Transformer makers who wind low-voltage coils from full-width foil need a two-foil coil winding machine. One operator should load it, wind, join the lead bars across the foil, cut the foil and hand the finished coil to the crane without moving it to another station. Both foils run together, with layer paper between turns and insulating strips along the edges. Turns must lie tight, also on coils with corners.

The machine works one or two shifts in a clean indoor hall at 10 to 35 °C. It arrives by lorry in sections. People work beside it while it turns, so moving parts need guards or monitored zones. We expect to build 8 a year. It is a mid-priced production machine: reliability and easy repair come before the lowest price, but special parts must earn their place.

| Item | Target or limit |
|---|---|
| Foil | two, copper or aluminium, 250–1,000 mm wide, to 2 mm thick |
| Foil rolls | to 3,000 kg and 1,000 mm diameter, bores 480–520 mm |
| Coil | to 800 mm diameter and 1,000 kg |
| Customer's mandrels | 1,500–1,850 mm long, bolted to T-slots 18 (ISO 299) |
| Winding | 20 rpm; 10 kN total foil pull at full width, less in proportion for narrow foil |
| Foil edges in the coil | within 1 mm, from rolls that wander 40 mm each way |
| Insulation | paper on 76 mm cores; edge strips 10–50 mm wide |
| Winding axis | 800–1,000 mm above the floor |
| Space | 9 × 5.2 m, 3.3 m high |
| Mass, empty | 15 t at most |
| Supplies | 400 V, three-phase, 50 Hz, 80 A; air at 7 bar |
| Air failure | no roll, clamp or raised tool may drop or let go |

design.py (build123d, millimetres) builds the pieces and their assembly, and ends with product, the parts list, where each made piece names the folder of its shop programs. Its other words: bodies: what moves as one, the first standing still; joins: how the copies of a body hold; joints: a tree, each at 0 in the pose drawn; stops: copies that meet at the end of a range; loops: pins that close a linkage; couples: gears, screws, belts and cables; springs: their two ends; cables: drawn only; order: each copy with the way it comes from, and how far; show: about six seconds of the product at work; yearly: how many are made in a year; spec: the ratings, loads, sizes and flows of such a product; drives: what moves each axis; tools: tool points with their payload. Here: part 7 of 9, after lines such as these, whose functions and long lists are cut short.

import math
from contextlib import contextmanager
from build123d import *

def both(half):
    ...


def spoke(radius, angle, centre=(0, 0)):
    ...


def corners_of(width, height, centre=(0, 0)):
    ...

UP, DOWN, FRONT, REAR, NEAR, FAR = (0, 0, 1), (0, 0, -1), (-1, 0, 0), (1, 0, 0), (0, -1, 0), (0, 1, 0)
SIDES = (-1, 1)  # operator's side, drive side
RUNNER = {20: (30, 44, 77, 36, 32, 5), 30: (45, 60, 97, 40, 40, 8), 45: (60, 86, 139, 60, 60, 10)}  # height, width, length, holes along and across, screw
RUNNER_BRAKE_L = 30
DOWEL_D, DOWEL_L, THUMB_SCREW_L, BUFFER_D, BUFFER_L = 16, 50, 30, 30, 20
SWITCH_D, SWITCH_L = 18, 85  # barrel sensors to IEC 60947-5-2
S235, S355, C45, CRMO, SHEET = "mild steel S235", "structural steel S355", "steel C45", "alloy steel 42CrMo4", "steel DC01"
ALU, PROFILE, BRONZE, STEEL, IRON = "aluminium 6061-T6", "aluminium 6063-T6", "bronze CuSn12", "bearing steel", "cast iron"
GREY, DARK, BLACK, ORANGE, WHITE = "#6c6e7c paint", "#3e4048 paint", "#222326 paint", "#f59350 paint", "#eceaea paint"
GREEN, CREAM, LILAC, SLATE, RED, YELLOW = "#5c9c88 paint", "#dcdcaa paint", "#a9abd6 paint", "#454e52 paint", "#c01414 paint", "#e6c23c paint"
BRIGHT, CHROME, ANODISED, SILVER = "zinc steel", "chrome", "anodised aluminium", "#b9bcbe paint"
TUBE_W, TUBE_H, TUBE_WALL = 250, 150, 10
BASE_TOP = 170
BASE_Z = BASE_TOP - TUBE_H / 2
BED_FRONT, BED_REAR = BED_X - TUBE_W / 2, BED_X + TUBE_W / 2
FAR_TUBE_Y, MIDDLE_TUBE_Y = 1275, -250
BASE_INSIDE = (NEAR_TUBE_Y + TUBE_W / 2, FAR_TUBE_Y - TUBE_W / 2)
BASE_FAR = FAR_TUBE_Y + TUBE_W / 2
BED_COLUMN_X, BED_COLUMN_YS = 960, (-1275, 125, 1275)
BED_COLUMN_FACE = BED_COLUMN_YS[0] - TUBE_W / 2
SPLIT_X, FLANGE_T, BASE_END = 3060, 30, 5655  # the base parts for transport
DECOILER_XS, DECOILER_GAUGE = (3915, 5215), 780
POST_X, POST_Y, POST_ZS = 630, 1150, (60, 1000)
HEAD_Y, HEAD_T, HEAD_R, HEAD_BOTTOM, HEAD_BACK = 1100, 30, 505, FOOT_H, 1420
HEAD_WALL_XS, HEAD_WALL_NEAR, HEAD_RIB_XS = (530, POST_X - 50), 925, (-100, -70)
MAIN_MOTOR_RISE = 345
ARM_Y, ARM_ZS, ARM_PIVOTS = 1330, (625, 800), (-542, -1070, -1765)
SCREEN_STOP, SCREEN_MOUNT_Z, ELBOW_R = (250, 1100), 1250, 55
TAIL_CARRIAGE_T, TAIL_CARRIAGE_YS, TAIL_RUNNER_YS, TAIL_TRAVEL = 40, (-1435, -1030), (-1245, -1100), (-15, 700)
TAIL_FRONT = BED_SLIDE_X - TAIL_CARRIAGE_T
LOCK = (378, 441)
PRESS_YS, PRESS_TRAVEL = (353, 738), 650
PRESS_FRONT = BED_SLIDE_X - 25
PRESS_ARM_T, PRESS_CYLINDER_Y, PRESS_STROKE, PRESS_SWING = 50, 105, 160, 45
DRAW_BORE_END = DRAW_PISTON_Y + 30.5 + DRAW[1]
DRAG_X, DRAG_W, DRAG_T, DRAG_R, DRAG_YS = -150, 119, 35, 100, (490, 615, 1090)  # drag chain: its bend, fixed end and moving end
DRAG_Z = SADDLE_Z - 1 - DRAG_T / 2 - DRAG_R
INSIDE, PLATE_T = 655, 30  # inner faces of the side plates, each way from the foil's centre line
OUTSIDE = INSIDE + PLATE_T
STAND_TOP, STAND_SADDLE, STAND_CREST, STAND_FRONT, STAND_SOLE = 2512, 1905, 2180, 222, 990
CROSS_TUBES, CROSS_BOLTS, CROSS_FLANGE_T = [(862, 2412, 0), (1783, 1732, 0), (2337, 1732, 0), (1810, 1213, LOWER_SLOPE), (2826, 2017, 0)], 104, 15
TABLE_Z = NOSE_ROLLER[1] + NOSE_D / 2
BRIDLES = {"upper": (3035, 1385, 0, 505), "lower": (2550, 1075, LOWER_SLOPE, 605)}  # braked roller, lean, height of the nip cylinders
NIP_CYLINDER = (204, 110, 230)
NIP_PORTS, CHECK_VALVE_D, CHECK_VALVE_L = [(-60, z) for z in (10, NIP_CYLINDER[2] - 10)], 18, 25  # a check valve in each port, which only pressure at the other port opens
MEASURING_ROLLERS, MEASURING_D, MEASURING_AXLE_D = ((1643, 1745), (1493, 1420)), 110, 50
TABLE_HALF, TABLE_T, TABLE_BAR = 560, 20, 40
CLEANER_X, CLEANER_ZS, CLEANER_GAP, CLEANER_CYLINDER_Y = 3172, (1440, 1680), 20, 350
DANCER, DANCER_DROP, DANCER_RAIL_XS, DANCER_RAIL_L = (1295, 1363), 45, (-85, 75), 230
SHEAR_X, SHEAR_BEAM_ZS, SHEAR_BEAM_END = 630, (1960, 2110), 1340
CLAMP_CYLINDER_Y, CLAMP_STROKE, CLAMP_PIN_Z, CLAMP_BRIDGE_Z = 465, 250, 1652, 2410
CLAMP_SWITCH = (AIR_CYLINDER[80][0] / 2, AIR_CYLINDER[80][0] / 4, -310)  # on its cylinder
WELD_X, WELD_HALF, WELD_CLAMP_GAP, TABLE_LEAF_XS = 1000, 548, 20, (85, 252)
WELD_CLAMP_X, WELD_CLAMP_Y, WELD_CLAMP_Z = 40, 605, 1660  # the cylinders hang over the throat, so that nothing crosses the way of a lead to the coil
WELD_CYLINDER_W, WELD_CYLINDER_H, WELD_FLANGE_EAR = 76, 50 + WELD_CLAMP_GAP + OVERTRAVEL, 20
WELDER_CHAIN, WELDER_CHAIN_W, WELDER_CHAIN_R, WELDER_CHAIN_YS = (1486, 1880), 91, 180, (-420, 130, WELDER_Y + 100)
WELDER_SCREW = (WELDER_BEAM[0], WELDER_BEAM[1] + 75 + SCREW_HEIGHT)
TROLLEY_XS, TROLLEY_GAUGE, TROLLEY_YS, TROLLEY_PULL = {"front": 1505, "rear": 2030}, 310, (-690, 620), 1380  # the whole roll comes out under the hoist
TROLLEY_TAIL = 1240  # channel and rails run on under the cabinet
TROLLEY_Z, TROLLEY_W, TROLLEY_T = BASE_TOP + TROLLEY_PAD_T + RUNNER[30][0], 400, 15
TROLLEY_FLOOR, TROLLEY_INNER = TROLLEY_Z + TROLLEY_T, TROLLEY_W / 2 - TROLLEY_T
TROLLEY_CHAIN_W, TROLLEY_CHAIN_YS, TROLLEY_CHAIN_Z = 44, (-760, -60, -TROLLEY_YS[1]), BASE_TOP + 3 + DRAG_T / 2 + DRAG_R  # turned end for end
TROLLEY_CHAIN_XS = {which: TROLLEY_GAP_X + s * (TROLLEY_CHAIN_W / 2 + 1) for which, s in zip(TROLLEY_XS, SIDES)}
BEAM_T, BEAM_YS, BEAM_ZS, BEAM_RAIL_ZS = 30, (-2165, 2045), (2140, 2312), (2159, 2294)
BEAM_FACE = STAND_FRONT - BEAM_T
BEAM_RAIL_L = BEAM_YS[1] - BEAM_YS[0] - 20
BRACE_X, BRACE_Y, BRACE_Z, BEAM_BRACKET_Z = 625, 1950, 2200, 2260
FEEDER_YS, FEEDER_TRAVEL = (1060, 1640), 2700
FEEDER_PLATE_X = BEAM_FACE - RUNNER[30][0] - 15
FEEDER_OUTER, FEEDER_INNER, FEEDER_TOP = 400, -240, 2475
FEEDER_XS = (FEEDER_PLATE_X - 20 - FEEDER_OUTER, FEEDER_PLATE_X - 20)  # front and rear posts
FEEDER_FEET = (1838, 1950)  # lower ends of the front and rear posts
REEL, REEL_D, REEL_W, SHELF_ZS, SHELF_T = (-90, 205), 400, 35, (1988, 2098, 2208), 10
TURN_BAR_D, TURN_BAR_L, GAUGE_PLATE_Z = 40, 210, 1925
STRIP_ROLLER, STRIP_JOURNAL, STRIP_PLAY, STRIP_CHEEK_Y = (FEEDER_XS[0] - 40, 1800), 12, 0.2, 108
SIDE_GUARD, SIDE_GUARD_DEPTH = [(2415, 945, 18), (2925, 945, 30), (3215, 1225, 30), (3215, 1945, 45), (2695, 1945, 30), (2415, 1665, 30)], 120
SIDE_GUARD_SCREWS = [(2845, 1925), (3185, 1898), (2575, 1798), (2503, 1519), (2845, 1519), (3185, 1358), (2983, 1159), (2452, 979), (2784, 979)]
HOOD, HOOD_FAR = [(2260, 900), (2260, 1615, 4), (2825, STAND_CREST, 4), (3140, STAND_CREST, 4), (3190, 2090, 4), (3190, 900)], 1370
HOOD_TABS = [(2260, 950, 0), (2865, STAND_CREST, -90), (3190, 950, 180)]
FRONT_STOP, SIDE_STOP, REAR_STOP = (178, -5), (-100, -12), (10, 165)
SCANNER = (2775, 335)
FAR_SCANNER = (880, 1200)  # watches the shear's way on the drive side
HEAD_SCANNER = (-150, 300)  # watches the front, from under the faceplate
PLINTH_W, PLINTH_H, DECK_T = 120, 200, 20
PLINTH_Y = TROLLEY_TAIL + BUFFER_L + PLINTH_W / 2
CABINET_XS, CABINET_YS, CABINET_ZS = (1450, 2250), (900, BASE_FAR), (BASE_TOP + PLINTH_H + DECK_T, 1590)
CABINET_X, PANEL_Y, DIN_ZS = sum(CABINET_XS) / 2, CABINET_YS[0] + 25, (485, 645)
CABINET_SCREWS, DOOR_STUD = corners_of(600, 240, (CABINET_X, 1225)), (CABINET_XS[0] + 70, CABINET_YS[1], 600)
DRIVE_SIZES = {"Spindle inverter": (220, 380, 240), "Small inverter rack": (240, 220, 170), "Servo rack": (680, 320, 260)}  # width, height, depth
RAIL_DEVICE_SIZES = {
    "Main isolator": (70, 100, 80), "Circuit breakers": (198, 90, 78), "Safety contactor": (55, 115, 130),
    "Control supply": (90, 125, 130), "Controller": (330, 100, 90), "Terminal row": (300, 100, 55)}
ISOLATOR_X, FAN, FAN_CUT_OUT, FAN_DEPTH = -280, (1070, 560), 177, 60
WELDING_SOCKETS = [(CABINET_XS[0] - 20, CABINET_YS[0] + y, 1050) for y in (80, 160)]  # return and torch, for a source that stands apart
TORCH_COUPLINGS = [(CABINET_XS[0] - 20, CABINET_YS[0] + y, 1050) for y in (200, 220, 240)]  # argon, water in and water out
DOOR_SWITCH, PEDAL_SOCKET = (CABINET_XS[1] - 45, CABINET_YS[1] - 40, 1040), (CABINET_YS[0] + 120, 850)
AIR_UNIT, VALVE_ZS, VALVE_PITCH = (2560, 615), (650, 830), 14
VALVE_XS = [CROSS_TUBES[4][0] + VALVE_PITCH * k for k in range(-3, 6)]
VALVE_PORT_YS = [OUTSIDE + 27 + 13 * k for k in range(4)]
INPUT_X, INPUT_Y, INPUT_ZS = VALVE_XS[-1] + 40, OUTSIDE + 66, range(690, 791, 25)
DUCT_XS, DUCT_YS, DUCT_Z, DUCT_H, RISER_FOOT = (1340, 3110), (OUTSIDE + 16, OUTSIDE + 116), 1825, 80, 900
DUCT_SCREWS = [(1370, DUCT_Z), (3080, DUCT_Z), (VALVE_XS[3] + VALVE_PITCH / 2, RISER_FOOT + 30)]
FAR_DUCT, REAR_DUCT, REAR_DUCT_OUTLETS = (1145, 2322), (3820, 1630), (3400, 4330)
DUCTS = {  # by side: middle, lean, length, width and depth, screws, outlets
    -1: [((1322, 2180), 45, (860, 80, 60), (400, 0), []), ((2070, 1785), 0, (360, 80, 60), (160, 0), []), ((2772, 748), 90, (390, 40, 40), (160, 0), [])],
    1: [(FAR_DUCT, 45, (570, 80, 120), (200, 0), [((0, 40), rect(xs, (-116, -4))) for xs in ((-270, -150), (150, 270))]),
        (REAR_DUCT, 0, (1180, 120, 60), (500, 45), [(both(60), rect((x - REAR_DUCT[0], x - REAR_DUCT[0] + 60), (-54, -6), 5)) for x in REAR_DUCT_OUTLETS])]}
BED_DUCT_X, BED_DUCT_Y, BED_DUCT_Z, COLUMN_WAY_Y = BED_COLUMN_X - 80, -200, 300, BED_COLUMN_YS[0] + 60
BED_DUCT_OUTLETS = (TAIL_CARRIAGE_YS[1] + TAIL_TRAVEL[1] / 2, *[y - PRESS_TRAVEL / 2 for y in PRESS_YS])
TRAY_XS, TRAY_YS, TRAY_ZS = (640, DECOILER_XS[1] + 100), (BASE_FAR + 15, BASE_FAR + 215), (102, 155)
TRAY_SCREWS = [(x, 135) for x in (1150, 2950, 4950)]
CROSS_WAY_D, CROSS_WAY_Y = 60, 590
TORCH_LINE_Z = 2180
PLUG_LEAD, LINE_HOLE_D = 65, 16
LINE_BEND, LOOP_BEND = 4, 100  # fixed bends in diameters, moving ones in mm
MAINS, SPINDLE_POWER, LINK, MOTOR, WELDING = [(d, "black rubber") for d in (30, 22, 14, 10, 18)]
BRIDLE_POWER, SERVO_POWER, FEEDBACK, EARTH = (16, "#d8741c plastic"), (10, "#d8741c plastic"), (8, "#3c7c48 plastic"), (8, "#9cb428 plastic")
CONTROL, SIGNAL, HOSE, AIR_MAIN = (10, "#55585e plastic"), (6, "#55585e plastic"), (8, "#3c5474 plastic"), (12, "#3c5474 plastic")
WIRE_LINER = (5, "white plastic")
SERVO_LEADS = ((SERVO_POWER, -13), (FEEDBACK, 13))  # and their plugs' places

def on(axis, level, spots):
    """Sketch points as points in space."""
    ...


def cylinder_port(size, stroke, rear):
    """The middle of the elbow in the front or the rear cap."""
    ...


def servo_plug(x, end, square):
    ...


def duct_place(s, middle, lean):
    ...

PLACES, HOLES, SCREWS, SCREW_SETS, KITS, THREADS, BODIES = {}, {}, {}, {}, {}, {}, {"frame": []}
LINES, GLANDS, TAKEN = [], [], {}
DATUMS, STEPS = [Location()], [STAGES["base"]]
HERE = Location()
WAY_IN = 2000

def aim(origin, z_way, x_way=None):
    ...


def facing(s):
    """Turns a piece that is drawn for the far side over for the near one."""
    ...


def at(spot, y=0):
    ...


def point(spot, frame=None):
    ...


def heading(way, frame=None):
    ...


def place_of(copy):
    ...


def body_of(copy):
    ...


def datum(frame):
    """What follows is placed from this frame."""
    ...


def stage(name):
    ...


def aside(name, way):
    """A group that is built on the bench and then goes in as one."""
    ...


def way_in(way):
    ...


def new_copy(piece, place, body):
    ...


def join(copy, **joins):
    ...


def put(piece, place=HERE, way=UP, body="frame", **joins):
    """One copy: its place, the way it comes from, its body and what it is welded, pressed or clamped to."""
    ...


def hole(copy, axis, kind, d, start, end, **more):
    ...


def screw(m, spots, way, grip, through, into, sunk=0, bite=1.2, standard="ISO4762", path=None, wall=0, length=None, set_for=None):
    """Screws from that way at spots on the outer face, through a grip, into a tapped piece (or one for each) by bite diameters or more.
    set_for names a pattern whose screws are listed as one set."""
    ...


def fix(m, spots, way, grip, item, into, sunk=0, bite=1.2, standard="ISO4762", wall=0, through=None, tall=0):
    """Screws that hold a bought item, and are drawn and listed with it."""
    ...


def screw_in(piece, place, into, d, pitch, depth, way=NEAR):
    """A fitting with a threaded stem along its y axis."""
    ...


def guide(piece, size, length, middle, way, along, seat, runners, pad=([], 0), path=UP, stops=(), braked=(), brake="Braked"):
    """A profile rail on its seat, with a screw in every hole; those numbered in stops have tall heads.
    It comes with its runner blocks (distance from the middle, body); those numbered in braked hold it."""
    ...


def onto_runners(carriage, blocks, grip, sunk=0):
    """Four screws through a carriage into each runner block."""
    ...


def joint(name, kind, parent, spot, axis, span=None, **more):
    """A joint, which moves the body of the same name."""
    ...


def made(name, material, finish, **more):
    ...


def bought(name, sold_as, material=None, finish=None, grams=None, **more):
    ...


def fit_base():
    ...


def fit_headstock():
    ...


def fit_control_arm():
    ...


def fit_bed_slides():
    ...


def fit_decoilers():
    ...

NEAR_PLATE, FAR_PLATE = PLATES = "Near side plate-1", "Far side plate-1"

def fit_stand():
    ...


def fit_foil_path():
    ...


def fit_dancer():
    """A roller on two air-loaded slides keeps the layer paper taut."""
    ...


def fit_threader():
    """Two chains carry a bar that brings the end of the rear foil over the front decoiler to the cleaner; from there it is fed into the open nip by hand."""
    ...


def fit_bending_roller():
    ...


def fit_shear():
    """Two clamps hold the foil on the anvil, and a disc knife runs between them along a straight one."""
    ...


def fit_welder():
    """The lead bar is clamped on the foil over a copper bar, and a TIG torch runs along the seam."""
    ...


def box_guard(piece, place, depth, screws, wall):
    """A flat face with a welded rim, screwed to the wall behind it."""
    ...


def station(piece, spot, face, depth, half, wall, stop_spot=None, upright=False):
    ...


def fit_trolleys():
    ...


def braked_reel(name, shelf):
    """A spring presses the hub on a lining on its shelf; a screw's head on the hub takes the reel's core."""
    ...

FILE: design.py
def feeder(s, name, runners):
    """A frame of aluminium profile, screwed together by cube connectors."""
    front, rear = FEEDER_XS
    outer, inner = s * FEEDER_OUTER, s * FEEDER_INNER
    plate = put("Feeder carriage", Pos(FEEDER_PLATE_X, outer / 2, 0), FRONT, name)
    onto_runners(plate, runners, 15, sunk=4)
    with aside(name, FRONT):
        spots = ((rear, outer), (rear, 0), (front, 0), (front, inner))
        posts = [put(f"Feeder {post} post", Pos(*spot, 0), body=name) for post, spot in zip(("rear", "rear", "front", "front"), spots)]
        turns = (180, 90, 270, 0) if s > 0 else (90, 180, 0, 270)  # each cube looks along its bars
        corners = [put("Feeder corner", Pos(*spot, FEEDER_TOP) * Rot(0, 0, turn), body=name) for spot, turn in zip(spots, turns)]
        for corner, post, spot in zip(corners, posts, spots):
            screw(8, [(*spot, FEEDER_TOP + 20)], UP, 40, corner, post, sunk=35)
        bars = []
        for k, (bar, turn) in enumerate((("top", HERE), ("top", Rot(0, 0, 90)), ("front", HERE))):
            ends = [Vector(*spot, FEEDER_TOP) for spot in spots[k:k + 2]]
            bars.append(put(f"Feeder {bar} bar", Pos((ends[0] + ends[1]) / 2) * facing(s) * turn, body=name))
            for corner, end, other in zip(corners[k:], ends, ends[::-1]):
                way = (end - other).normalized()
                screw(8, [end + way * 20], tuple(way), 40, corner, bars[-1], sunk=35)
        diagonal = put("Feeder diagonal", Pos((front + rear) / 2, outer / 2, FEEDER_TOP) * facing(s) * Rot(0, 0, math.degrees(math.atan2(FEEDER_OUTER, rear - front))), body=name)
        for bar, spot, way in ((bars[0], (rear + 20, outer - 32 * s), REAR), (bars[1], (front + 32, -20 * s), (0, -s, 0))):
            screw(5, [(*spot, FEEDER_TOP + v) for v in both(10)], way, 40, bar, diagonal, set_for="Profile")
        for k, z in enumerate(SHELF_ZS):
            reel, level = f"{name} reel {k + 1}", z - SHELF_T / 2
            with aside(reel, [(-60, s * 60, 0), (0, s * 700, 0)]):
                shelf = put("Reel shelf", Pos(0, 0, level) * facing(s), body=name)
                with datum(Pos(REEL[0], s * REEL[1], z) * Rot(90, 0, 0)):
                    braked_reel(reel, shelf)
            screw(5, [(front + v, -20 * s, level) for v in both(10)], (0, -s, 0), 40, posts[2], shelf, sunk=6, set_for="Profile")
            screw(5, [(rear + 20, outer + v, level) for v in both(10)], REAR, 40, posts[0], shelf, sunk=6, set_for="Profile")
        turning = [put("Turning bar", Pos(front, inner / 2, z) * Rot(0, 0, 90 - 90 * s) * Rot(45, 0, 0), FRONT, name) for z in SHELF_ZS]
        for post, y, way in zip(posts[2:], (0, inner), (s, -s)):
            screw(6, [(front, y + 20 * way, z + 93 * way * s) for z in SHELF_ZS], (0, way, 0), 40, post, turning, sunk=19)
        with aside(name + " roller", FRONT):
            foot = put("Feeder foot bar", Pos(front - 40, inner / 2, FEEDER_FEET[0] + 20), body=name)
            with datum(at(STRIP_ROLLER, inner / 2)):
                put("Strip roller", way=DOWN, body=name + " roller")
                cheeks = [put("Strip roller cheek", Pos(0, STRIP_CHEEK_Y * side, 0), (0, side, 0), name) for side in SIDES]
                for side, cheek in zip(SIDES, cheeks):
                    screw(5, [(x, STRIP_CHEEK_Y * side, FEEDER_FEET[0] + 40 - STRIP_ROLLER[1]) for x in both(10)], UP, 40, foot, cheek, set_for="Profile")
                joint(name + " roller", "hinge", name, (0, 0, 0), FAR)
        screw(8, [(front - 60, y, FEEDER_FEET[0] + 20) for y in (0, inner)], FRONT, 40, foot, posts[2:], sunk=20)
        spot = (front, min(0, inner), FEEDER_FEET[0])
        screw(6, [Vector(spot) - (0, 0, 12)], DOWN, 12, put("Strip finger", Pos(spot), REAR, name), posts[2 + (s > 0)])
        gauges = put("Gauge plate", Pos(front + 22, 0, GAUGE_PLATE_Z) * facing(s), (0, s, 0), name)
        screw(5, on("x", front + 24, corners_of(20, 40, (0, GAUGE_PLATE_Z))), REAR, 4, gauges, posts[2])
        grip = put("Feeder handle", Pos(front - 20, inner, 1990) * Rot(0, 0, -90) * Rot(0, 90, 0), FRONT, name)
        screw(6, [(front + 20, inner, 1990 + v) for v in both(60)], REAR, 40, posts[3], grip, sunk=20)
    for (x, y), z, post in zip(spots, (2140, 2320), posts):
        screw(8, [(x - 20, y, z)], FRONT, 40, post, plate, sunk=14)


def fit_feeders():
    middle, names = sum(BEAM_YS) / 2, ("near feeder", "far feeder")
    with stage("covers"):
        with aside("overhead beam", FRONT):
            beam = put("Overhead beam", Pos(BEAM_FACE, 0, 0))
            brackets = [put("Beam bracket", Pos(STAND_FRONT, s * OUTSIDE, BEAM_BRACKET_Z) * facing(s), REAR, weld=beam) for s in SIDES]
        for s, bracket, plate in zip(SIDES, brackets, PLATES):
            screw(12, [(STAND_FRONT + 105, s * (OUTSIDE + 20), BEAM_BRACKET_Z)], (0, s, 0), 20, bracket, plate)
            screw(12, [(BEAM_FACE, s * (INSIDE + PLATE_T / 2), sum(BEAM_ZS) / 2 + v) for v in (-32, 0, 32)], FRONT, BEAM_T, beam, plate, sunk=13)
            lean = math.degrees(math.atan2(BRACE_X - STAND_FRONT, BRACE_Y - OUTSIDE))
            brace = put("Beam brace", Pos(BRACE_X, s * OUTSIDE, BRACE_Z) * facing(s) * Rot(0, 0, lean))
            screw(8, [(BEAM_FACE, s * (BRACE_Y - 20), BRACE_Z)], FRONT, BEAM_T, beam, brace, sunk=9)
            screw(8, [(BRACE_X, s * INSIDE, BRACE_Z + v) for v in both(20)], (0, -s, 0), PLATE_T, plate, brace, sunk=9)
        screw(5, [(BEAM_FACE + 15, y, BEAM_ZS[0] - 30) for y in both(400)], DOWN, 30, put("Front lamp", Pos(BEAM_FACE + 15, 0, BEAM_ZS[0]), FRONT), beam, sunk=18, bite=0.8)
        spots = [[(y + s * FEEDER_OUTER / 2 + v - middle, name) for s, y, name in zip(SIDES, FEEDER_YS, names)] for v in both(122)]
        rows = [guide("Overhead rail", 30, BEAM_RAIL_L, (BEAM_FACE, middle, z), FRONT, FAR, beam, row, stops=(0, -1), braked=(0, 1) * (row is spots[0]), brake="Locking")[1] for z, row in zip(BEAM_RAIL_ZS, spots)]
        for k, (s, y, name) in enumerate(zip(SIDES, FEEDER_YS, names)):
            joint(name, "slide", "frame", (BEAM_FACE, y, BEAM_RAIL_ZS[1]), NEAR, (0, FEEDER_TRAVEL), **({"after": {names[0]: FEEDER_TRAVEL}} if k else {}))
            with datum(Pos(0, y, 0)):
                feeder(s, name, [runner for row in rows for runner in row if body_of(runner) == name])


def fit_services():
    with stage("covers"):
        tray = put("Cable tray", way=FAR)
        for spot in TRAY_SCREWS:
            fix(6, on("y", TRAY_YS[0] + 1.5, [spot]), FAR, TRAY_YS[0] + 1.5 - BASE_FAR, tray, "Far front tube-1" if spot[0] < SPLIT_X else "Far rear tube-1")
        depth = DUCT_YS[1] - OUTSIDE
        for s, piece, plate in zip(SIDES, ("Near ducts", "Far ducts"), PLATES):
            run = put(piece, way=(0, s, 0))
            for middle, lean, (_, _, deep), (half, z), _ in DUCTS[s]:
                with datum(duct_place(s, middle, lean)):
                    fix(5, [(x, -deep, z) for x in both(half)], NEAR, deep, run, plate, sunk=deep - 2)
        fix(6, on("y", DUCT_YS[1], DUCT_SCREWS), FAR, depth, run, FAR_PLATE, sunk=depth - 18)
        fix(6, on("y", OUTSIDE + 5, corners_of(100, 80, AIR_UNIT)), FAR, 5, put("Air service unit", at(AIR_UNIT, OUTSIDE), FAR), FAR_PLATE)
        fix(6, [(x, OUTSIDE + 80, sum(VALVE_ZS) / 2) for x in (VALVE_XS[0] - 30, VALVE_XS[-1] + 20)], FAR, 80, put("Valve island", way=FAR), FAR_PLATE, sunk=60)

def fit_covers():
    with stage("covers"):
        box_guard("Side guard", Pos(0, -OUTSIDE - SIDE_GUARD_DEPTH, 0), SIDE_GUARD_DEPTH, SIDE_GUARD_SCREWS, NEAR_PLATE)
        station("Front button box", (938, 1347), -OUTSIDE, 75, 212, NEAR_PLATE, FRONT_STOP)
        station("Side button box", (1732, 1322), -OUTSIDE, 50, 136, NEAR_PLATE, SIDE_STOP)
        station("Rear button box", (3312, 1505), -OUTSIDE, 75, 207, NEAR_PLATE, REAR_STOP, upright=True)
        for spot, y, turn, plate in ((SCANNER, -OUTSIDE, 0, NEAR_PLATE), (FAR_SCANNER, OUTSIDE, 180, FAR_PLATE), (HEAD_SCANNER, HEAD_Y, 0, "Head plate-1")):  # all three plates are equally thick
            with datum(at(spot, y) * Rot(0, 0, turn)):
                scanner, window = new_copy("Safety scanner", HERE, "frame"), new_copy("Scanner window", Pos(0, -92, 0) * Rot(90, 0, 0), "frame")
                STEPS[-1].append({"put": [scanner, window], **way_in(NEAR)})
                join(window, glue=scanner)
                screw(6, [(x, PLATE_T, 40) for x in both(30)], FAR, PLATE_T, plate, scanner, sunk=10)
        with datum(Pos(BED_COLUMN_X, BED_COLUMN_FACE, 712)):
            fix(5, [(x, -6, 68) for x in both(25)], NEAR, 6, put("Service socket", way=NEAR), "Bed column-1")
        with aside("hood", FAR):
            end = put("Hood end", Pos(0, HOOD_FAR, 0))
            panels = [put("Hood " + name, way=NEAR, weld=end) for name in ("front", "crown", "back")]
            tabs = [put("Hood tab", at(tab, OUTSIDE) * Rot(0, -tab[2], 0), NEAR, weld=panel) for tab, panel in zip(HOOD_TABS, panels)]
        for (x, z, turn), tab in zip(HOOD_TABS, tabs):
            by_window = [(0, -150, 0), (0, 0, 770 - z), (2540 - x, 0, 0), (0, -WAY_IN, 0)]
            screw(8, on("y", INSIDE, [spoke(20, turn, (x, z))]), NEAR, PLATE_T, FAR_PLATE, tab, sunk=9, bite=1, path=by_window if z < STAND_CREST else None)


def fit_cabinet():
    with stage("covers"):
        deck = put("Cabinet deck", Pos(0, 0, BASE_TOP + PLINTH_H), FAR)
        screw(12, [(CABINET_X + x, PLINTH_Y + y, CABINET_ZS[0]) for x in (-350, 0, 350) for y in both(25)], UP, DECK_T, deck, "Cabinet plinth-1", sunk=13, wall=TUBE_WALL)
        case = put("Cabinet", way=[(0, 0, 25), (0, WAY_IN, 0)])
        fix(10, on("z", CABINET_ZS[0] + 3, CABINET_SCREWS), UP, 3, case, deck, bite=1.5, wall=DECK_T)
        with datum(Pos(CABINET_X, PANEL_Y, 0)):
            for piece, x, z, height in (("Spindle inverter", -220, 1325, 380), ("Small inverter rack", 150, 1325, 220), ("Servo rack", 0, 910, 320)):
                fix(6, [(x, 3, z + v) for v in both(height / 2 + 10)], FAR, 3, put(piece, Pos(x, 0, z), FAR), case, wall=4)
            rows = ([("Terminal row", -170), ("Controller", 155)], [("Main isolator", ISOLATOR_X), ("Circuit breakers", -130), ("Safety contactor", 20), ("Safety contactor", 85), ("Control supply", 200)])
            for z, row in zip(DIN_ZS, rows):
                screw(5, [(x, 1, z) for x in both(338)], FAR, 1, rail := put("Mounting rail", Pos(0, 0, z), FAR), case, wall=4)
                for piece, x in row:
                    put(piece, Pos(x, 0, z), FAR, snap=rail)
        put("Filter fan", Pos(CABINET_XS[1], *FAN), [(90, 0, 0), (0, 500, 0)], snap=case)
        screw_in("Isolator handle", Pos(CABINET_XS[0], PANEL_Y + 40, DIN_ZS[1]) * Rot(0, 0, -90), case, 22, 1, 12, [(0, -100, 0), (-600, 0, 0)])
        put("Cabinet door", way=[(0, 0, 70), (0, 600, 0)], body="cabinet door")
    joint("cabinet door", "hinge", "frame", (CABINET_XS[0] - 10, CABINET_YS[1] + 12, CABINET_ZS[0] + 230), UP, (0, 120), lifts_off=True)


# --- Cables and hoses. Each is laid from the terminal or valve that feeds it, through its gland and ways, to what it serves.
class Route:
    def __init__(self, kind, spot, body="frame"):
        self.d, self.finish = kind
        self.body, self.spot, self.corners = body, Vector(spot), [(body, Vector(spot), 0)]
        LINES.append(self)

    def to(self, spot, bend=None):
        """Straight on to this corner."""
        if (Vector(spot) - self.spot).length > 0.01:
            self.spot = Vector(spot)
            self.corners.append((self.body, self.spot, bend or LINE_BEND * self.d))
        return self

    def go(self, bend=None, **levels):
        """Along the axes in the order named, each to its level."""
        for axis, level in levels.items():
            self.to([level if axis == name else value for name, value in zip("xyz", self.spot)], bend)
        return self

    def onto(self, body):
        """The corners that follow move with this body."""
        self.body = body
        return self

    def through(self, copy, diameter=LINE_HOLE_D):
        """Gives that copy a hole for the last stretch."""
        start = self.corners[-2][1]
        hole(copy, aim(start, start - self.spot), "way", diameter, 0, (self.spot - start).length)
        return self

    def plug(self, copy, spot, way, order="", lead=PLUG_LEAD):
        """Ends at a spot of that copy which looks that way; order names the axes along which it comes up to it."""
        end, before = (point(Vector(spot) + Vector(way) * out, place_of(copy)) for out in (0, lead))
        return self.go(**{axis: before["xyz".index(axis)] for axis in order}).to(before).to(end)

    def cable(self):
        """Its points and directions, with each corner rounded."""
        legs = [b[1] - a[1] for a, b in zip(self.corners, self.corners[1:])]
        kept = [self.corners[0], *[c for c, a, b in zip(self.corners[1:], legs, legs[1:]) if a.get_angle(b) > 0.1], self.corners[-1]]
        legs = [b[1] - a[1] for a, b in zip(kept, kept[1:])]
        wanted = [0, *[bend * math.tan(math.radians(a.get_angle(b)) / 2) for (_, _, bend), a, b in zip(kept[1:], legs, legs[1:])], 0]
        room = [leg.length / max(a + b, leg.length) for leg, a, b in zip(legs, wanted, wanted[1:])]
        points = [(*kept[0][:2], legs[0])]
        for k, (body, spot, _) in enumerate(kept[1:-1]):
            back = wanted[k + 1] * min(room[k:k + 2])
            points += [(body, spot + leg.normalized() * s * back, leg) for s, leg in zip(SIDES, legs[k:])]
        points.append((*kept[-1][:2], legs[-1]))
        points = [a for a, b in zip(points, points[1:]) if (b[1] - a[1]).length > 1] + points[-1:]
        return {"d": self.d, "finish": self.finish, "through": [[body, point(spot), heading(way.normalized())] for body, spot, way in points]}


def jumper(kind, copy, spot):
    """A line that leads on from one unit to the next."""
    return Route(kind, point(spot, place_of(copy)), body_of(copy))


def take(name):
    """The number of the next free terminal, gland or lane."""
    TAKEN[name] = TAKEN.get(name, -1) + 1
    return TAKEN[name]


def terminal(unit_name, copy=1):
    width, height, depth = {**DRIVE_SIZES, **RAIL_DEVICE_SIZES}[unit_name]
    k = take((unit_name, copy))
    spot = (20 + 30 * k - width / 2, depth + 12, 25 - height / 2) if unit_name in DRIVE_SIZES else (10 + 17 * (k // 2) - width / 2, depth - 16, (height / 2 - 12) * SIDES[k % 2])
    return point(spot, PLACES[unit_name][copy - 1])


def from_cabinet(kind, source, wall):
    """From a terminal to the next gland of the front wall, the rear wall or, up a side wall, the roof."""
    k, line = take(wall), Route(kind, terminal(source))
    (x0, x1), (y0, y1), (z0, z1) = CABINET_XS, CABINET_YS, CABINET_ZS
    if wall == UP:
        gland = x0 + 35 + 29 * k, y0 + 70, z1
        line.go(y=y1 - 165 + 11 * (k % 12), x=x0 + 15 if gland[0] < CABINET_X else x1 - 15, z=z1 - 55).to((*gland[:2], z1 - 55))
    else:
        gland = x0 if wall == FRONT else x1, y1 - 155 + 40 * (k % 4), z0 + 80 + 50 * (k // 4)
        line.go(y=gland[1])
        x = line.spot.X + wall[0] * 50 * (abs(line.spot.Z - gland[2]) < 70)
        line.to((x, *gland[1:]), min(LINE_BEND * line.d, abs(x - gland[0])))
    GLANDS.append((aim(gland, wall), line.d))
    return line.to(gland)


def by_duct(kind, source):
    """Into a lane of the duct on the far side plate."""
    k = take("duct")
    return from_cabinet(kind, source, UP).go(z=DUCT_Z - 140, y=DUCT_YS[1] - 11 * (1 + k % 4) + 3).go(z=DUCT_Z - 28 + 11 * (k // 4))


def by_tray(line, wall=REAR):
    """On into a lane of the tray along the base."""
    k = take(("tray", wall))
    if line.spot.X in CABINET_XS:
        line.go(x=line.spot.X + wall[0] * (70 + 14 * k))
    return line.go(y=TRAY_YS[0] + (10 + 9.5 * k if wall == REAR else 20 + 30 * k), z=TRAY_ZS[0] + 2 + line.d / 2)


def from_valve(station, port, way=UP):
    """Ports 0 and 1 are a valve's two outlets, 2 and 3 their twins. The upper row feeds the duct, the lower one runs along the base."""
    line = Route(HOSE, (VALVE_XS[station], VALVE_PORT_YS[port], VALVE_ZS[way == UP]))
    return line.go(z=RISER_FOOT) if way == UP else line.go(z=BASE_TOP + 5 + 9 * (port if station > 3 else station))


def hose_by_duct(station, port, lane=None):
    return from_valve(station, port).go(z=DUCT_Z + 30 - 8.5 * (station if lane is None else lane))


def by_stand_tube(station, port):
    """Down to the side of the base tube, where it passes under the trolleys."""
    line = from_valve(station, port, DOWN)
    return line.to((AIR_UNIT[0], line.spot.Y + 14, line.spot.Z)).go(z=line.spot.Z - 100)


def from_input(number):
    """From a sensor input of the valve island."""
    return Route(SIGNAL, (INPUT_X, INPUT_Y, INPUT_ZS[number])).go(x=INPUT_X + 70 - 10 * abs(number - 2))


def input_by_duct(number):
    return from_input(number).go(z=RISER_FOOT - 10 * number, x=VALVE_XS[number + 2]).go(z=DUCT_Z + 10 - 8.5 * number)


def across(line, tube, lane):
    """Through a cross tube, and out of the hole at its near end to the side plate."""
    (x, z, _), (u, v) = CROSS_TUBES[tube], lane
    line.go(x=x + VALVE_PITCH * u, z=z + 10 * v, y=10 * -v - CROSS_WAY_Y).go(z=z - 60)
    return line.to((line.spot.X, PLUG_LEAD - OUTSIDE, z - 125 - 10 * v))


def wire_cabinet():
    TAKEN["Terminal row", 1] = 4  # the first ones take the supply's other cores
    from_cabinet(MAINS, "Terminal row", FRONT).go(x=CABINET_XS[0] - 250, y=TRAY_YS[1] + 120, z=MAINS[0] / 2).go(y=TRAY_YS[1] + 600)
    first, second = ("Safety contactor", 1), ("Safety contactor", 2)
    links = [(LINK, "Terminal row", "Main isolator"), (LINK, "Main isolator", first), (LINK, first, second), (LINK, second, "Circuit breakers"), *[(LINK, "Circuit breakers", name) for name in DRIVE_SIZES],
             (SIGNAL, "Main isolator", "Circuit breakers"), (SIGNAL, "Circuit breakers", "Control supply"), (SIGNAL, "Circuit breakers", "Terminal row"), (SIGNAL, "Control supply", "Controller"), (SIGNAL, "Control supply", "Terminal row"),
             *[(SIGNAL, "Controller", name) for name in (first, second, *DRIVE_SIZES)]]
    for k, (kind, *ends) in enumerate(links):
        start, end = (terminal(name) if isinstance(name, str) else terminal(*name) for name in ends)
        level = PANEL_Y + (185 if end[2] < DIN_ZS[1] + 100 else 310) + 3 * k
        Route(kind, start).go(y=level).to((end[0], level, end[2])).to(end)
    jumper(LINK, "Servo rack-1", (-220, 120, DRIVE_SIZES["Servo rack"][1] / 2)).plug("Spindle inverter-1", (0, 120, -DRIVE_SIZES["Spindle inverter"][1] / 2), DOWN, lead=30)  # DC link
    Route(SIGNAL, terminal("Terminal row")).go(y=FAN[0]).plug("Filter fan-1", (-FAN_DEPTH, 0, -50), FRONT, "xz")
    Route(EARTH, terminal("Terminal row")).go(y=CABINET_SCREWS[0][1], x=CABINET_SCREWS[0][0] + 6, z=CABINET_ZS[0] + 13)  # bonds cabinet and base
    Route(EARTH, terminal("Terminal row")).go(y=FAR_TUBE_Y).onto("cabinet door").plug("Cabinet door-1", DOOR_STUD, NEAR, "zx", lead=CABINET_YS[1] - FAR_TUBE_Y)


def wire_switches():
    """What proves the machine ready to wind, with the pedal, an edge sensor and the headstock's scanner."""
    Route(SIGNAL, terminal("Controller")).go(y=FAR_TUBE_Y - 60).plug("Cabinet-1", DOOR_SWITCH, NEAR, "zx")
    Route(SIGNAL, terminal("Controller")).go(y=PANEL_Y + 185, z=DIN_ZS[1] - 85, x=CABINET_XS[0] + 40).go(z=PEDAL_SOCKET[1], y=PEDAL_SOCKET[0], x=CABINET_XS[0] + 2)
    line = from_cabinet(SIGNAL, "Controller", FRONT).go(x=BED_REAR + 70, y=1020).to((BED_DUCT_X - 10, 1020, BED_DUCT_Z + 28)).go(y=BED_DUCT_OUTLETS[0]).go(LOOP_BEND, z=560)
    line.onto("tailstock slide").go(LOOP_BEND, y=TAIL_CARRIAGE_YS[1] + 15).go(z=LOCK[1], x=TAIL_FRONT - 10).plug("Proximity switch-1", (0, -SWITCH_L, 0), NEAR, "y", lead=30)
    for k, x in enumerate(TROLLEY_XS.values()):
        line = from_input(k).go(y=OUTSIDE + 95 + 8 * k, z=BASE_TOP + 4, x=AIR_UNIT[0]).go(z=BASE_Z + 10, x=x)
        line.go(y=TROLLEY_TAIL - 15).through("Far front tube-1").plug(f"Proximity switch-{k + 3}", (0, -SWITCH_L, 0), NEAR, lead=20)
    from_input(2).go(z=RISER_FOOT + 100, y=DUCT_YS[1]).plug("Edge sensor-1", (10, 0, 1260), FAR, "xz", lead=DUCT_YS[1] - INSIDE).through(FAR_PLATE)
    line = by_tray(from_cabinet(CONTROL, "Controller", FRONT), FRONT).go(x=TRAY_XS[0] - 40, z=160)  # behind the headstock
    line.plug("Safety scanner-3", (0, 0, 0), FAR, "xz").through("Head plate-1")


def wire_winder():
    def along_tray(kind, source):
        return by_tray(from_cabinet(kind, source, FRONT), FRONT)

    along_tray(SIGNAL, "Controller").go(x=POST_X + 45, z=1090).plug("Index sensor-1", (0, 0, 0), REAR, "y", lead=90).through("Head wall-1")
    along_tray(CONTROL, "Controller").go(x=TRAY_XS[0] - 40, z=160).go(x=HEAD_RIB_XS[1] + 35).plug("Support arm root-1", (HEAD_RIB_XS[0] - ARM_PIVOTS[0], 0, ARM_ZS[1]), REAR, "yz").through("Head rib-1")
    jumper(CONTROL, "Support arm head-1", (0, 45, SCREEN_MOUNT_Z)).plug("Control panel-1", (60, 150, SCREEN_MOUNT_Z), REAR, "y")  # it has come up inside the arm
    for kind, y in ((SPINDLE_POWER, 600), (FEEDBACK, 690)):
        along_tray(kind, "Spindle inverter").plug("Main gear motor-1", (290, y, MAIN_MOTOR_RISE), REAR, "xzy", lead=y / 5)
    for k, (kind, source, end) in enumerate(((SIGNAL, "Controller", ("Tail switch-1", (0, 8, 0))), (MOTOR, "Terminal row", ("Service socket-1", (0, 0, 0))))):
        line = from_cabinet(kind, source, FRONT).go(x=BED_REAR + 40 + 15 * k, y=1010).to((BED_DUCT_X + 10, 1010, BED_DUCT_Z + 20 - 14 * k)).go(y=COLUMN_WAY_Y).go(x=BED_COLUMN_X - 15 * (1 - k))
        line.plug(*end, FAR, "z")
    line.through("Bed column-1")
    from_cabinet(CONTROL, "Controller", REAR).go(x=CABINET_XS[1] + 400).plug("Valve island-1", (VALVE_XS[0] - 50, OUTSIDE + 40, VALVE_ZS[1] - 40), FRONT, "zy")
    jumper(SIGNAL, "Valve island-1", (VALVE_XS[0] - 50, OUTSIDE + 45, VALVE_ZS[1] - 70)).plug("Air service unit-1", (85, 45, 85), UP, "x")
    jumper(AIR_MAIN, "Air service unit-1", (130, 45, 0)).go(x=VALVE_XS[0] - 30, z=VALVE_ZS[0])
    for n, y in enumerate(PRESS_YS):
        def to_slide(station, port, lane):
            """By the bed's duct, and in a loop that gives the slide its travel."""
            x, top = BED_DUCT_X - 20 + 9 * lane, 520 + 12 * n
            line = by_stand_tube(station, port).go(x=BED_REAR + 90, y=960 + 9 * port, z=BED_DUCT_Z - 28 + 10 * n).go(x=x, y=y - PRESS_TRAVEL / 2).go(LOOP_BEND, z=top)
            return line.onto(f"press slide {n + 1}")

        for port in range(4):
            cylinder = f"Press cylinder-{3 - 2 * n + port // 2}"
            x, _, z = cylinder_port(125, PRESS_STROKE, port % 2)
            rear, front = (point(spot, place_of(cylinder)) for spot in ((60, 75, z + 30 * (port % 2)), (x, 75, z)))  # round the cylinder's far side
            line = to_slide(n, port, port).go(LOOP_BEND, y=y - 24 if port < 2 else rear[1])
            line.go(x=BED_FRONT + 10 + 10 * (port % 2), z=rear[2]).go(x=PRESS_FRONT - 10)
            if port < 2:
                line.through(f"Press slide-{2 - n}", 12)
            line.onto(body_of(cylinder)).to(rear).to(front, 20).plug(cylinder, (x, 12, z), FAR, lead=20)
        end = -RUNNER[45][2] / 2 - RUNNER_BRAKE_L
        line = to_slide(2, 2 * n, 4).go(LOOP_BEND, y=y - RUNNER[45][2] / 2 - 42).go(x=BED_FRONT - 35)
        line.plug(f"Braked runner block 45-{n + 1}", (end, 32, 27), FRONT, "z", lead=12)


def wire_decoilers():
    for n, centre in enumerate(DECOILER_XS, 1):
        def by_chain(line, lane):
            """Over the base tube and through the drag chain."""
            by_tray(line).go(x=centre + DRAG_X + 12.5 * (lane - 3.5), z=BASE_TOP + 6, y=BASE_INSIDE[1] - 30).go(z=DRAG_Z - DRAG_R).go(DRAG_R, y=DRAG_YS[0] - DRAG_R)
            return line.onto(f"decoiler {n} shift").go(DRAG_R, z=DRAG_Z + DRAG_R).go(y=DRAG_YS[2] + 90)

        for kind, x in SERVO_LEADS:
            by_tray(from_cabinet(kind, "Servo rack", REAR)).go(x=centre + 30 + x, z=305 + x / 2).plug(f"Feed motor case-{n}", servo_plug(x, 112, 76), UP, lead=47 + x / 2)
        by_chain(from_cabinet(MOTOR, "Small inverter rack", REAR), 0).go(z=310).plug(f"Interleaf motor-{n}", servo_plug(13, 300, 100), UP, "xzy")
        for k, (kind, x) in enumerate(SERVO_LEADS):
            by_chain(from_cabinet(kind, "Servo rack", REAR), 4 - k).plug(f"Drum gear motor-{n}", (-100, 420 + 2 * x, -260), FRONT, "zy", lead=40)
        by_chain(from_cabinet(SIGNAL, "Controller", REAR), 5).go(z=330).plug(f"Hold actuator-{n}", (-35, 97, 160), FAR, "xz")
        for port in range(2):
            by_chain(from_valve(2 + 2 * n, port, DOWN), 2 - port).plug(f"Draw cylinder-{n}", (-35, DRAW_BORE_END + 44 + 30 * port, 0), FRONT, "zy")
            by_chain(from_valve(3 + 2 * n, port, DOWN), 6 + port).go(z=318 - 10 * port).plug(f"Hold actuator-{n}", (20 * port - 10, 97 + CHECK_VALVE_L, 80 + 160 * port), FAR, "xz", lead=PLUG_LEAD - CHECK_VALVE_L)


def wire_front():
    """Bending roller, shear, clamps, lamp and welder."""
    def by_far_duct(line, lane):
        x, z = FAR_DUCT
        return line.go(x=x + 125 + 11 * lane, z=z - 125).to((x - 110, line.spot.Y, z + 110 + 11 * lane))

    def over_the_top(line, lane):
        """Through the sling hole, clear of the bending roller's arm."""
        return by_far_duct(line, lane).go(x=278 + 11 * lane)

    over_the_top(by_duct(SIGNAL, "Terminal row"), -1).go(y=610, x=STAND_FRONT + 8).plug("Front lamp-1", (0, 450, -15), FAR, "z")
    over_the_top(by_duct(MOTOR, "Small inverter rack"), 0).go(y=542).plug("Jack motor-1", (112, 220, 0), FAR, "xz")
    for lane, kind, y in ((1, MOTOR, -165), (0, FEEDBACK, -195)):
        by_far_duct(by_duct(kind, "Small inverter rack" if kind == MOTOR else "Controller"), lane).go(x=SHEAR_X + 130).plug("Shear motor-1", (42, y, 85), REAR, "zy")
    over_the_top(input_by_duct(3), 3).plug("Jack motor-1", (86, 20, 20), FAR, "yxz", lead=25)
    by_far_duct(input_by_duct(4), 2).go(x=SHEAR_X + 145).plug("Proximity switch-2", (0, -SWITCH_L, 0), NEAR, "zy", lead=50)
    for kind, x in SERVO_LEADS:
        by_duct(kind, "Servo rack").go(x=WELDER_SCREW[0] + 75 - x / 2, z=2110 - x / 2).plug("Feed motor case-3", servo_plug(x, 112, 76), UP, lead=42 - x / 2)
    for port in range(2):
        x, _, z = cylinder_port(80, CLAMP_STROKE, port)
        front = over_the_top(hose_by_duct(0, port), 1 + port).go(y=534 + 8 * port)
        rear = hose_by_duct(1, port).go(x=915 + 10 * port, z=2090 + 10 * port, y=620 + 10 * port)
        for s, line, far in ((-1, front, 2), (1, rear, 4)):
            line.plug(f"Clamp cylinder-{far}", (x, 12 * s, z), (0, s, 0), "xz", lead=40)
            link = jumper(HOSE, f"Clamp cylinder-{far}", (x, -12 * s, z))
            if port:  # under the bridge
                link.go(y=380, x=SHEAR_X + 20 * s).go(y=-380)
            link.plug(f"Clamp cylinder-{far - 1}", (x, 12 * s, z), (0, s, 0), "x")
    by_duct(SIGNAL, "Controller").go(x=945, z=2125, y=600).plug("Clamp cylinder-4", CLAMP_SWITCH, REAR, "xzy", lead=25)
    jumper(SIGNAL, "Clamp cylinder-4", Vector(CLAMP_SWITCH) + (0, 0, 8)).go(x=SHEAR_X + 25).plug("Clamp cylinder-2", CLAMP_SWITCH, REAR, lead=30)
    near, far = [[(-(RUNNER[20][2] + RUNNER_BRAKE_L) / 2, s * side * (RUNNER[20][1] / 2 - 3), 23) for s in SIDES] for side in SIDES]  # ports of the front and rear clamp's brakes
    hose_by_duct(7, 2).go(x=960, z=1940, y=600).plug("Braked runner block 20-4", far[1], FAR, "zx")
    jumper(HOSE, "Braked runner block 20-4", near[1]).plug("Braked runner block 20-3", far[1], FAR)
    jumper(HOSE, "Braked runner block 20-3", near[1]).go(y=-560, z=SHEAR_BEAM_ZS[1] + 15).plug("Braked runner block 20-1", near[0], FAR, "xz")
    jumper(HOSE, "Braked runner block 20-1", far[0]).plug("Braked runner block 20-2", near[0], FAR)
    for k, station in enumerate((5, 8)):  # a valve for each weld clamp
        for port in range(2):
            lane, x = 2 * k + port, 30 * port - 15
            feed = hose_by_duct(station, lane, 5).go(x=WELD_X + SIDES[k] * WELD_CLAMP_X + x)
            feed.plug(f"Weld clamp cylinder-{2 * k + 2}", (x, 20, WELD_CYLINDER_H), UP, "y", lead=40)
            link = jumper(HOSE, f"Weld clamp cylinder-{2 * k + 2}", (x, -20, WELD_CYLINDER_H)).go(z=1775 + 9 * lane, x=WELD_X - 130, y=20 - WELD_CLAMP_Y)
            link.plug(f"Weld clamp cylinder-{2 * k + 1}", (-x, -20, WELD_CYLINDER_H), UP, "x", lead=35)

    def by_chain(line, lane):
        """Through the far plate's window and the drag chain, and up over the carriage."""
        (x, z), (bend, _, moving) = WELDER_CHAIN, WELDER_CHAIN_YS
        line.go(x=x + lane, z=z - WELDER_CHAIN_R).go(WELDER_CHAIN_R, y=bend - WELDER_CHAIN_R)
        return line.onto("welder traverse").go(WELDER_CHAIN_R, z=z + WELDER_CHAIN_R).go(y=moving + 50, z=TORCH_LINE_Z)

    by_chain(by_duct(SIGNAL, "Controller"), 32).plug("Wire feeder-1", (-85, 100, 1990), UP, "xy")
    for port in range(2):
        by_chain(hose_by_duct(6, port), 14.5 + 9 * port).plug("Torch slide-1", (-40 + 20 * port, 0, 2020 + CHECK_VALVE_L), UP, "xy", lead=PLUG_LEAD - CHECK_VALVE_L)
    work, torch = (Route(WELDING, Vector(spot) + (0, 0, 20)) for spot in WELDING_SOCKETS)
    by_chain(torch.go(z=WELDER_CHAIN[1] - WELDER_CHAIN_R).to((WELDER_CHAIN[0] - 27, DUCT_YS[1], torch.spot.Z)), -27).plug("Torch-1", (0, 320, 0), FAR, "xy")
    for k, (spot, way) in enumerate(zip(TORCH_COUPLINGS, (FRONT, DOWN, REAR))):
        line, lane = Route(HOSE, Vector(spot) + (0, 0, 8)).go(z=WELDER_CHAIN[1] - WELDER_CHAIN_R), 9 * k - 12.5
        by_chain(line, lane).plug("Torch-1", Vector(0, 235, 0) + Vector(way) * 15, way, "xy", lead=35)
    jumper(WIRE_LINER, "Wire feeder-1", (-150, 100, 1830)).go(z=1730).onto("torch lift").plug("Torch-1", (0, 20, -8.5), DOWN, lead=60)
    work.go(z=TABLE_Z - TABLE_T / 2).plug("Backing bar-1", (60, WELD_HALF, -TABLE_T / 2), FAR, "x")


def wire_foil_path():
    inner = PLUG_LEAD - OUTSIDE  # along the near plate
    for k in (2, 1):
        by_duct(SIGNAL, "Controller").go(x=MEASURING_ROLLERS[k - 1][0] + 60 * (k - 1)).plug(f"Measuring axle-{k}", (0, OUTSIDE + 5, 0), FAR, "zx")
    across(by_duct(CONTROL, "Controller"), 1, (1, 0)).plug("Side button box-1", (65, 0, 0), FAR, "z").through(NEAR_PLATE)
    link = jumper(CONTROL, "Side button box-1", (-90, 0, 20)).go(y=inner).through(NEAR_PLATE)
    link.go(z=1275).plug("Front button box-1", (130, 0, 0), FAR, "xz").through(NEAR_PLATE)
    jumper(SIGNAL, "Front button box-1", (-160, 0, -39)).go(y=inner).through(NEAR_PLATE).plug("Length encoder-1", (31, 0, -112), REAR, "y")
    x, z = DANCER[0] - 85, DANCER[1] + 236
    across(hose_by_duct(7, 0), 1, (-1, 0)).go(z=z + 4, x=x).go(y=20 - OUTSIDE)
    hole(NEAR_PLATE, aim((x, -INSIDE, z), FAR), "way", 17, 0, PLATE_T)
    Route(HOSE, (x, 20 - OUTSIDE, z - 4)).go(y=inner).plug("Dancer cylinder-1", (0, 37.5, 170), FAR).through(NEAR_PLATE)
    back = jumper(HOSE, "Dancer cylinder-1", (22, 37.5, 170)).go(y=inner + 20).through(NEAR_PLATE)
    back.go(z=1620).to((CROSS_TUBES[1][0], -CROSS_WAY_Y, 1620)).go(z=CROSS_TUBES[1][1] - 15, y=OUTSIDE + 37.5).plug("Dancer cylinder-2", (36, 0, 170), REAR, "z")
    for station, (far, near) in ((2, (1, 2)), (3, (3, 4))):
        for port in range(2):
            spot = on("y", NIP_CYLINDER[1] / 2 + CHECK_VALVE_L, NIP_PORTS)[port]
            level = point(spot, place_of(f"Nip cylinder-{far}"))[2]
            line = hose_by_duct(station, port) if level < DUCT_Z else from_valve(station, port)
            line.plug(f"Nip cylinder-{far}", spot, FAR, "xz" if level < DUCT_Z else "zx", lead=50 - CHECK_VALVE_L)
            line = across(from_valve(station, port + 2), 4, (station - 3, port))
            line.plug(f"Nip cylinder-{near}", spot, FAR, "x" * (abs(level - line.spot.Z) > 50), lead=PLUG_LEAD - CHECK_VALVE_L)
    for port in range(2):
        z = -57 + 49 * port
        across(from_valve(4, port), 4, (1, port)).go(z=1760 + 10 * port, x=CLEANER_X - 75 + 10 * port).plug("Cleaner cylinder-1", (0, -35 - CHECK_VALVE_L, z), NEAR, "zx", lead=PLUG_LEAD - CHECK_VALVE_L)
        jumper(HOSE, "Cleaner cylinder-1", (0, 35, z)).plug("Cleaner cylinder-2", (0, -35 - CHECK_VALVE_L, z), NEAR, lead=PLUG_LEAD - CHECK_VALVE_L)
    across(by_duct(CONTROL, "Controller"), 4, (-1, -1)).plug("Safety scanner-1", (0, 0, 0), FAR).through(NEAR_PLATE)
    by_duct(SIGNAL, "Controller").go(x=FAR_SCANNER[0] + 260).plug("Safety scanner-2", (-74, -92, 30), FRONT, "zy")
    across(by_duct(MOTOR, "Small inverter rack"), 4, (0, -1)).plug("Threading motor-1", (-215, -75, -70), FAR, "zx", lead=115).through(NEAR_PLATE)
    across(by_duct(FEEDBACK, "Controller"), 4, (0, -2)).plug("Threading motor-1", (-185, -75, -70), FAR, "zx", lead=115).through(NEAR_PLATE)
    across(by_duct(CONTROL, "Controller"), 4, (1, -1)).go(z=1745).plug("Rear button box-1", (0, 0, 120), FAR, "xz").through(NEAR_PLATE)
    link = jumper(SIGNAL, "Rear button box-1", (30, 0, 80)).go(y=inner).through(NEAR_PLATE)
    link.plug("Foil sensor-1", (0, -60, 12), UP, "xz", lead=20)
    ends = (("Foil sensor-2", (0, -60, 12), UP, "xz"), ("Edge sensor-2", (-32, -45, 1260), FRONT, "xzy"), *[(f"Diameter sensor-{k}", (85, 0, 37), REAR, "xzy") for k in (1, 2)])
    for k, (copy, spot, way, order) in enumerate(ends):
        line = by_duct(SIGNAL, "Controller").go(x=DUCT_XS[1] + 20 + 8 * k, y=OUTSIDE + 20 + 8 * k, z=REAR_DUCT[1])
        (line.go(x=REAR_DUCT_OUTLETS[1] + 8 * k) if k > 1 else line).plug(copy, spot, way, "zyx" if k > 1 else order, lead=20 if k != 1 else 55)
    for n, (x, z, _, _) in zip((2, 1), BRIDLES.values()):
        for kind, u in ((BRIDLE_POWER, -13), (FEEDBACK, 13)):
            from_cabinet(kind, "Servo rack", REAR).go(x=x - 185 - u).to((x - 185 - u, OUTSIDE + 530, z - 250)).plug(f"Bridle motor-{n}", servo_plug(u, 620, 180), UP, "z", lead=100 + u)


def wire_trolleys():
    """Their lines come down the cabinet's back to two drag chains between the trolleys, and lie in the channels."""
    inside = TROLLEY_YS[0] + PLUG_LEAD

    def by_chain(kind, source, which, lane):
        """The thick lines take the chain's outer layer."""
        (bend, fixed, moving), x, s = (-y for y in TROLLEY_CHAIN_YS), TROLLEY_CHAIN_XS[which] + 11 * lane, SIDES[which == "rear"]
        radius = DRAG_R + (-7 if kind == FEEDBACK else 2.5)
        line = from_cabinet(kind, source, UP).go(z=CABINET_ZS[1] + 70, y=CABINET_YS[0] - 12).go(z=CABINET_ZS[1] - 100).to((x, CABINET_YS[0] - 12, 1000))
        line.go(z=BASE_TOP + 3 + line.d / 2, x=x + 95 * s, y=fixed - 120).to((x, fixed - 120, TROLLEY_CHAIN_Z - radius)).go(radius, y=bend + radius)
        return line.onto(which + " paper trolley").go(radius, z=TROLLEY_CHAIN_Z + radius)

    def by_channel(kind, source, which, lane):
        x = TROLLEY_XS[which] - SIDES[which == "rear"] * (135 - 22 * (kind == FEEDBACK)) + 11 * lane
        return by_chain(kind, source, which, lane).go(y=TROLLEY_YS[1] - 60, x=x, z=TROLLEY_FLOOR + kind[0] / 2)

    for kind, x in SERVO_LEADS:
        by_channel(kind, "Servo rack", "front", 0).go(y=inside + 80 + x).plug("Paper motor-1", servo_plug(x, 200, 80), UP, "xzy", lead=45)
        by_channel(kind, "Servo rack", "rear", -1).plug("Paper motor-2", servo_plug(x, 200, 80), UP, "yzx", lead=45)
        line = by_chain(kind, "Servo rack", "rear", 1).go(y=TROLLEY_YS[1] - 70, x=TROLLEY_XS["rear"] - 120 - x, z=480).go(y=TROLLEY_YS[1] + 45).through("Rear trolley back-1")
        line.plug("Paper shaft motor-1", servo_plug(x, 250, 80), UP, "zyx", lead=45 + x / 2)
    by_channel(CONTROL, "Controller", "rear", 0).go(y=inside).plug("Trolley button box-1", (115, 0, 20), FAR, "zx").through("Rear trolley face-1")
    link = jumper(SIGNAL, "Trolley button box-1", (95, 0, 0)).go(y=inside).through("Rear trolley face-1")
    link.plug("Paper roll sensor-1", (65, 0, 0), FAR).through("Rear trolley face-1")
    for n, x in enumerate(TROLLEY_XS.values(), 1):
        line = by_stand_tube(3, 2 * n - 2).go(x=x + TROLLEY_GAUGE / 2 - 110, z=TROLLEY_Z - 33)
        line.plug(f"Braked runner block 30-{n}", (-(RUNNER[30][2] + RUNNER_BRAKE_L) / 2, -27, 33), NEAR, "y", lead=30)


fit_base()
fit_headstock()
fit_control_arm()
fit_bed_slides()
fit_decoilers()
fit_stand()
fit_foil_path()
fit_dancer()
fit_threader()
fit_bending_roller()
fit_shear()
fit_welder()
fit_trolleys()
fit_feeders()
fit_services()
fit_covers()
fit_cabinet()
wire_cabinet()
wire_winder()
wire_decoilers()
wire_front()
wire_foil_path()
wire_trolleys()
wire_switches()


PIECES = dict([
    bought("Runner block 45", "profile rail guide, size 45; fixing screws included", STEEL, LILAC, 2300),
    bought("Runner block 30", "profile rail guide, size 30; fixing screws included", STEEL, LILAC, 880),
    bought("Runner block 20", "profile rail guide, size 20; fixing screws included", STEEL, LILAC, 300),
    bought("Braked runner block 45", "profile rail guide, size 45; fixing screws included", STEEL, LILAC, 3100),
    bought("Braked runner block 30", "profile rail guide, size 30; fixing screws included", STEEL, LILAC, 1250),
    bought("Braked runner block 20", "profile rail guide, size 20; fixing screws included", STEEL, LILAC, 520),
    bought("Locking runner block 30", "profile rail guide, size 30; fixing screws included", STEEL, LILAC, 1250),
    bought("Ball nut", "ball screw and nut 25 x 10; fixing screws included", STEEL, BRIGHT, 600),
    bought("Screw support", "ball screw support unit with sealed bearings, bore 20", STEEL, BRIGHT, 800),
    bought("Screw coupling", "bellows coupling 40 x 50, bores 19 and 20, with set screws", "aluminium", ANODISED, 150),

    bought("Feed motor case", "AC servo motor 80 flange, 0.75 kW, 3000 rpm, 400 V; fixing screws included", "aluminium", BLACK, 2700),
    bought("Feed motor shaft", "AC servo motor 80 flange, 0.75 kW, 3000 rpm, 400 V; fixing screws included", C45, BRIGHT, 210),
    bought("Stop button", "emergency stop button, 22 mm, 2 NC, 24 V", "PA6", "#d8281c plastic", 60),
    bought("Dowel pin", f"ISO2338 {DOWEL_D}x{DOWEL_L}"),
    bought("Thumb screw", "knurled thumb screw DIN 653 M6 x 30", C45, BRIGHT, 24),
    bought("Buffer", "stop buffer 30 x 20 with stud M8", "rubber PU", "black rubber", 18),
    made("Bed lower tube", S355, DARK),
    made("Bed upper tube", S355, DARK),
    made("Bed column", S355, DARK),
    made("Near front tube", S355, DARK),
    made("Far front tube", S355, DARK),
    made("Near rear tube", S355, DARK),
    made("Far rear tube", S355, DARK),
    made("Stand tube", S355, DARK),
    made("Middle tube", S355, DARK),
    made("Wide cross tube", S355, DARK),
    made("Rail tube", S355, DARK),
    made("Cabinet plinth", S355, DARK),
    made("Cabinet deck", S235, DARK),
    made("Joint flange", S355, DARK),
    made("Foot seat", S355, GREY),
    bought("Levelling wedge", "bolt-on levelling wedge 200 x 200 x 100, 6000 kg", IRON, GREEN, 19000),
    made("Decoiler rail pad", S355, GREY),
    made("Bed rail pad", S355, GREY),
    made("Tread plate", "aluminium 5052-H32", "#8e908e paint"),
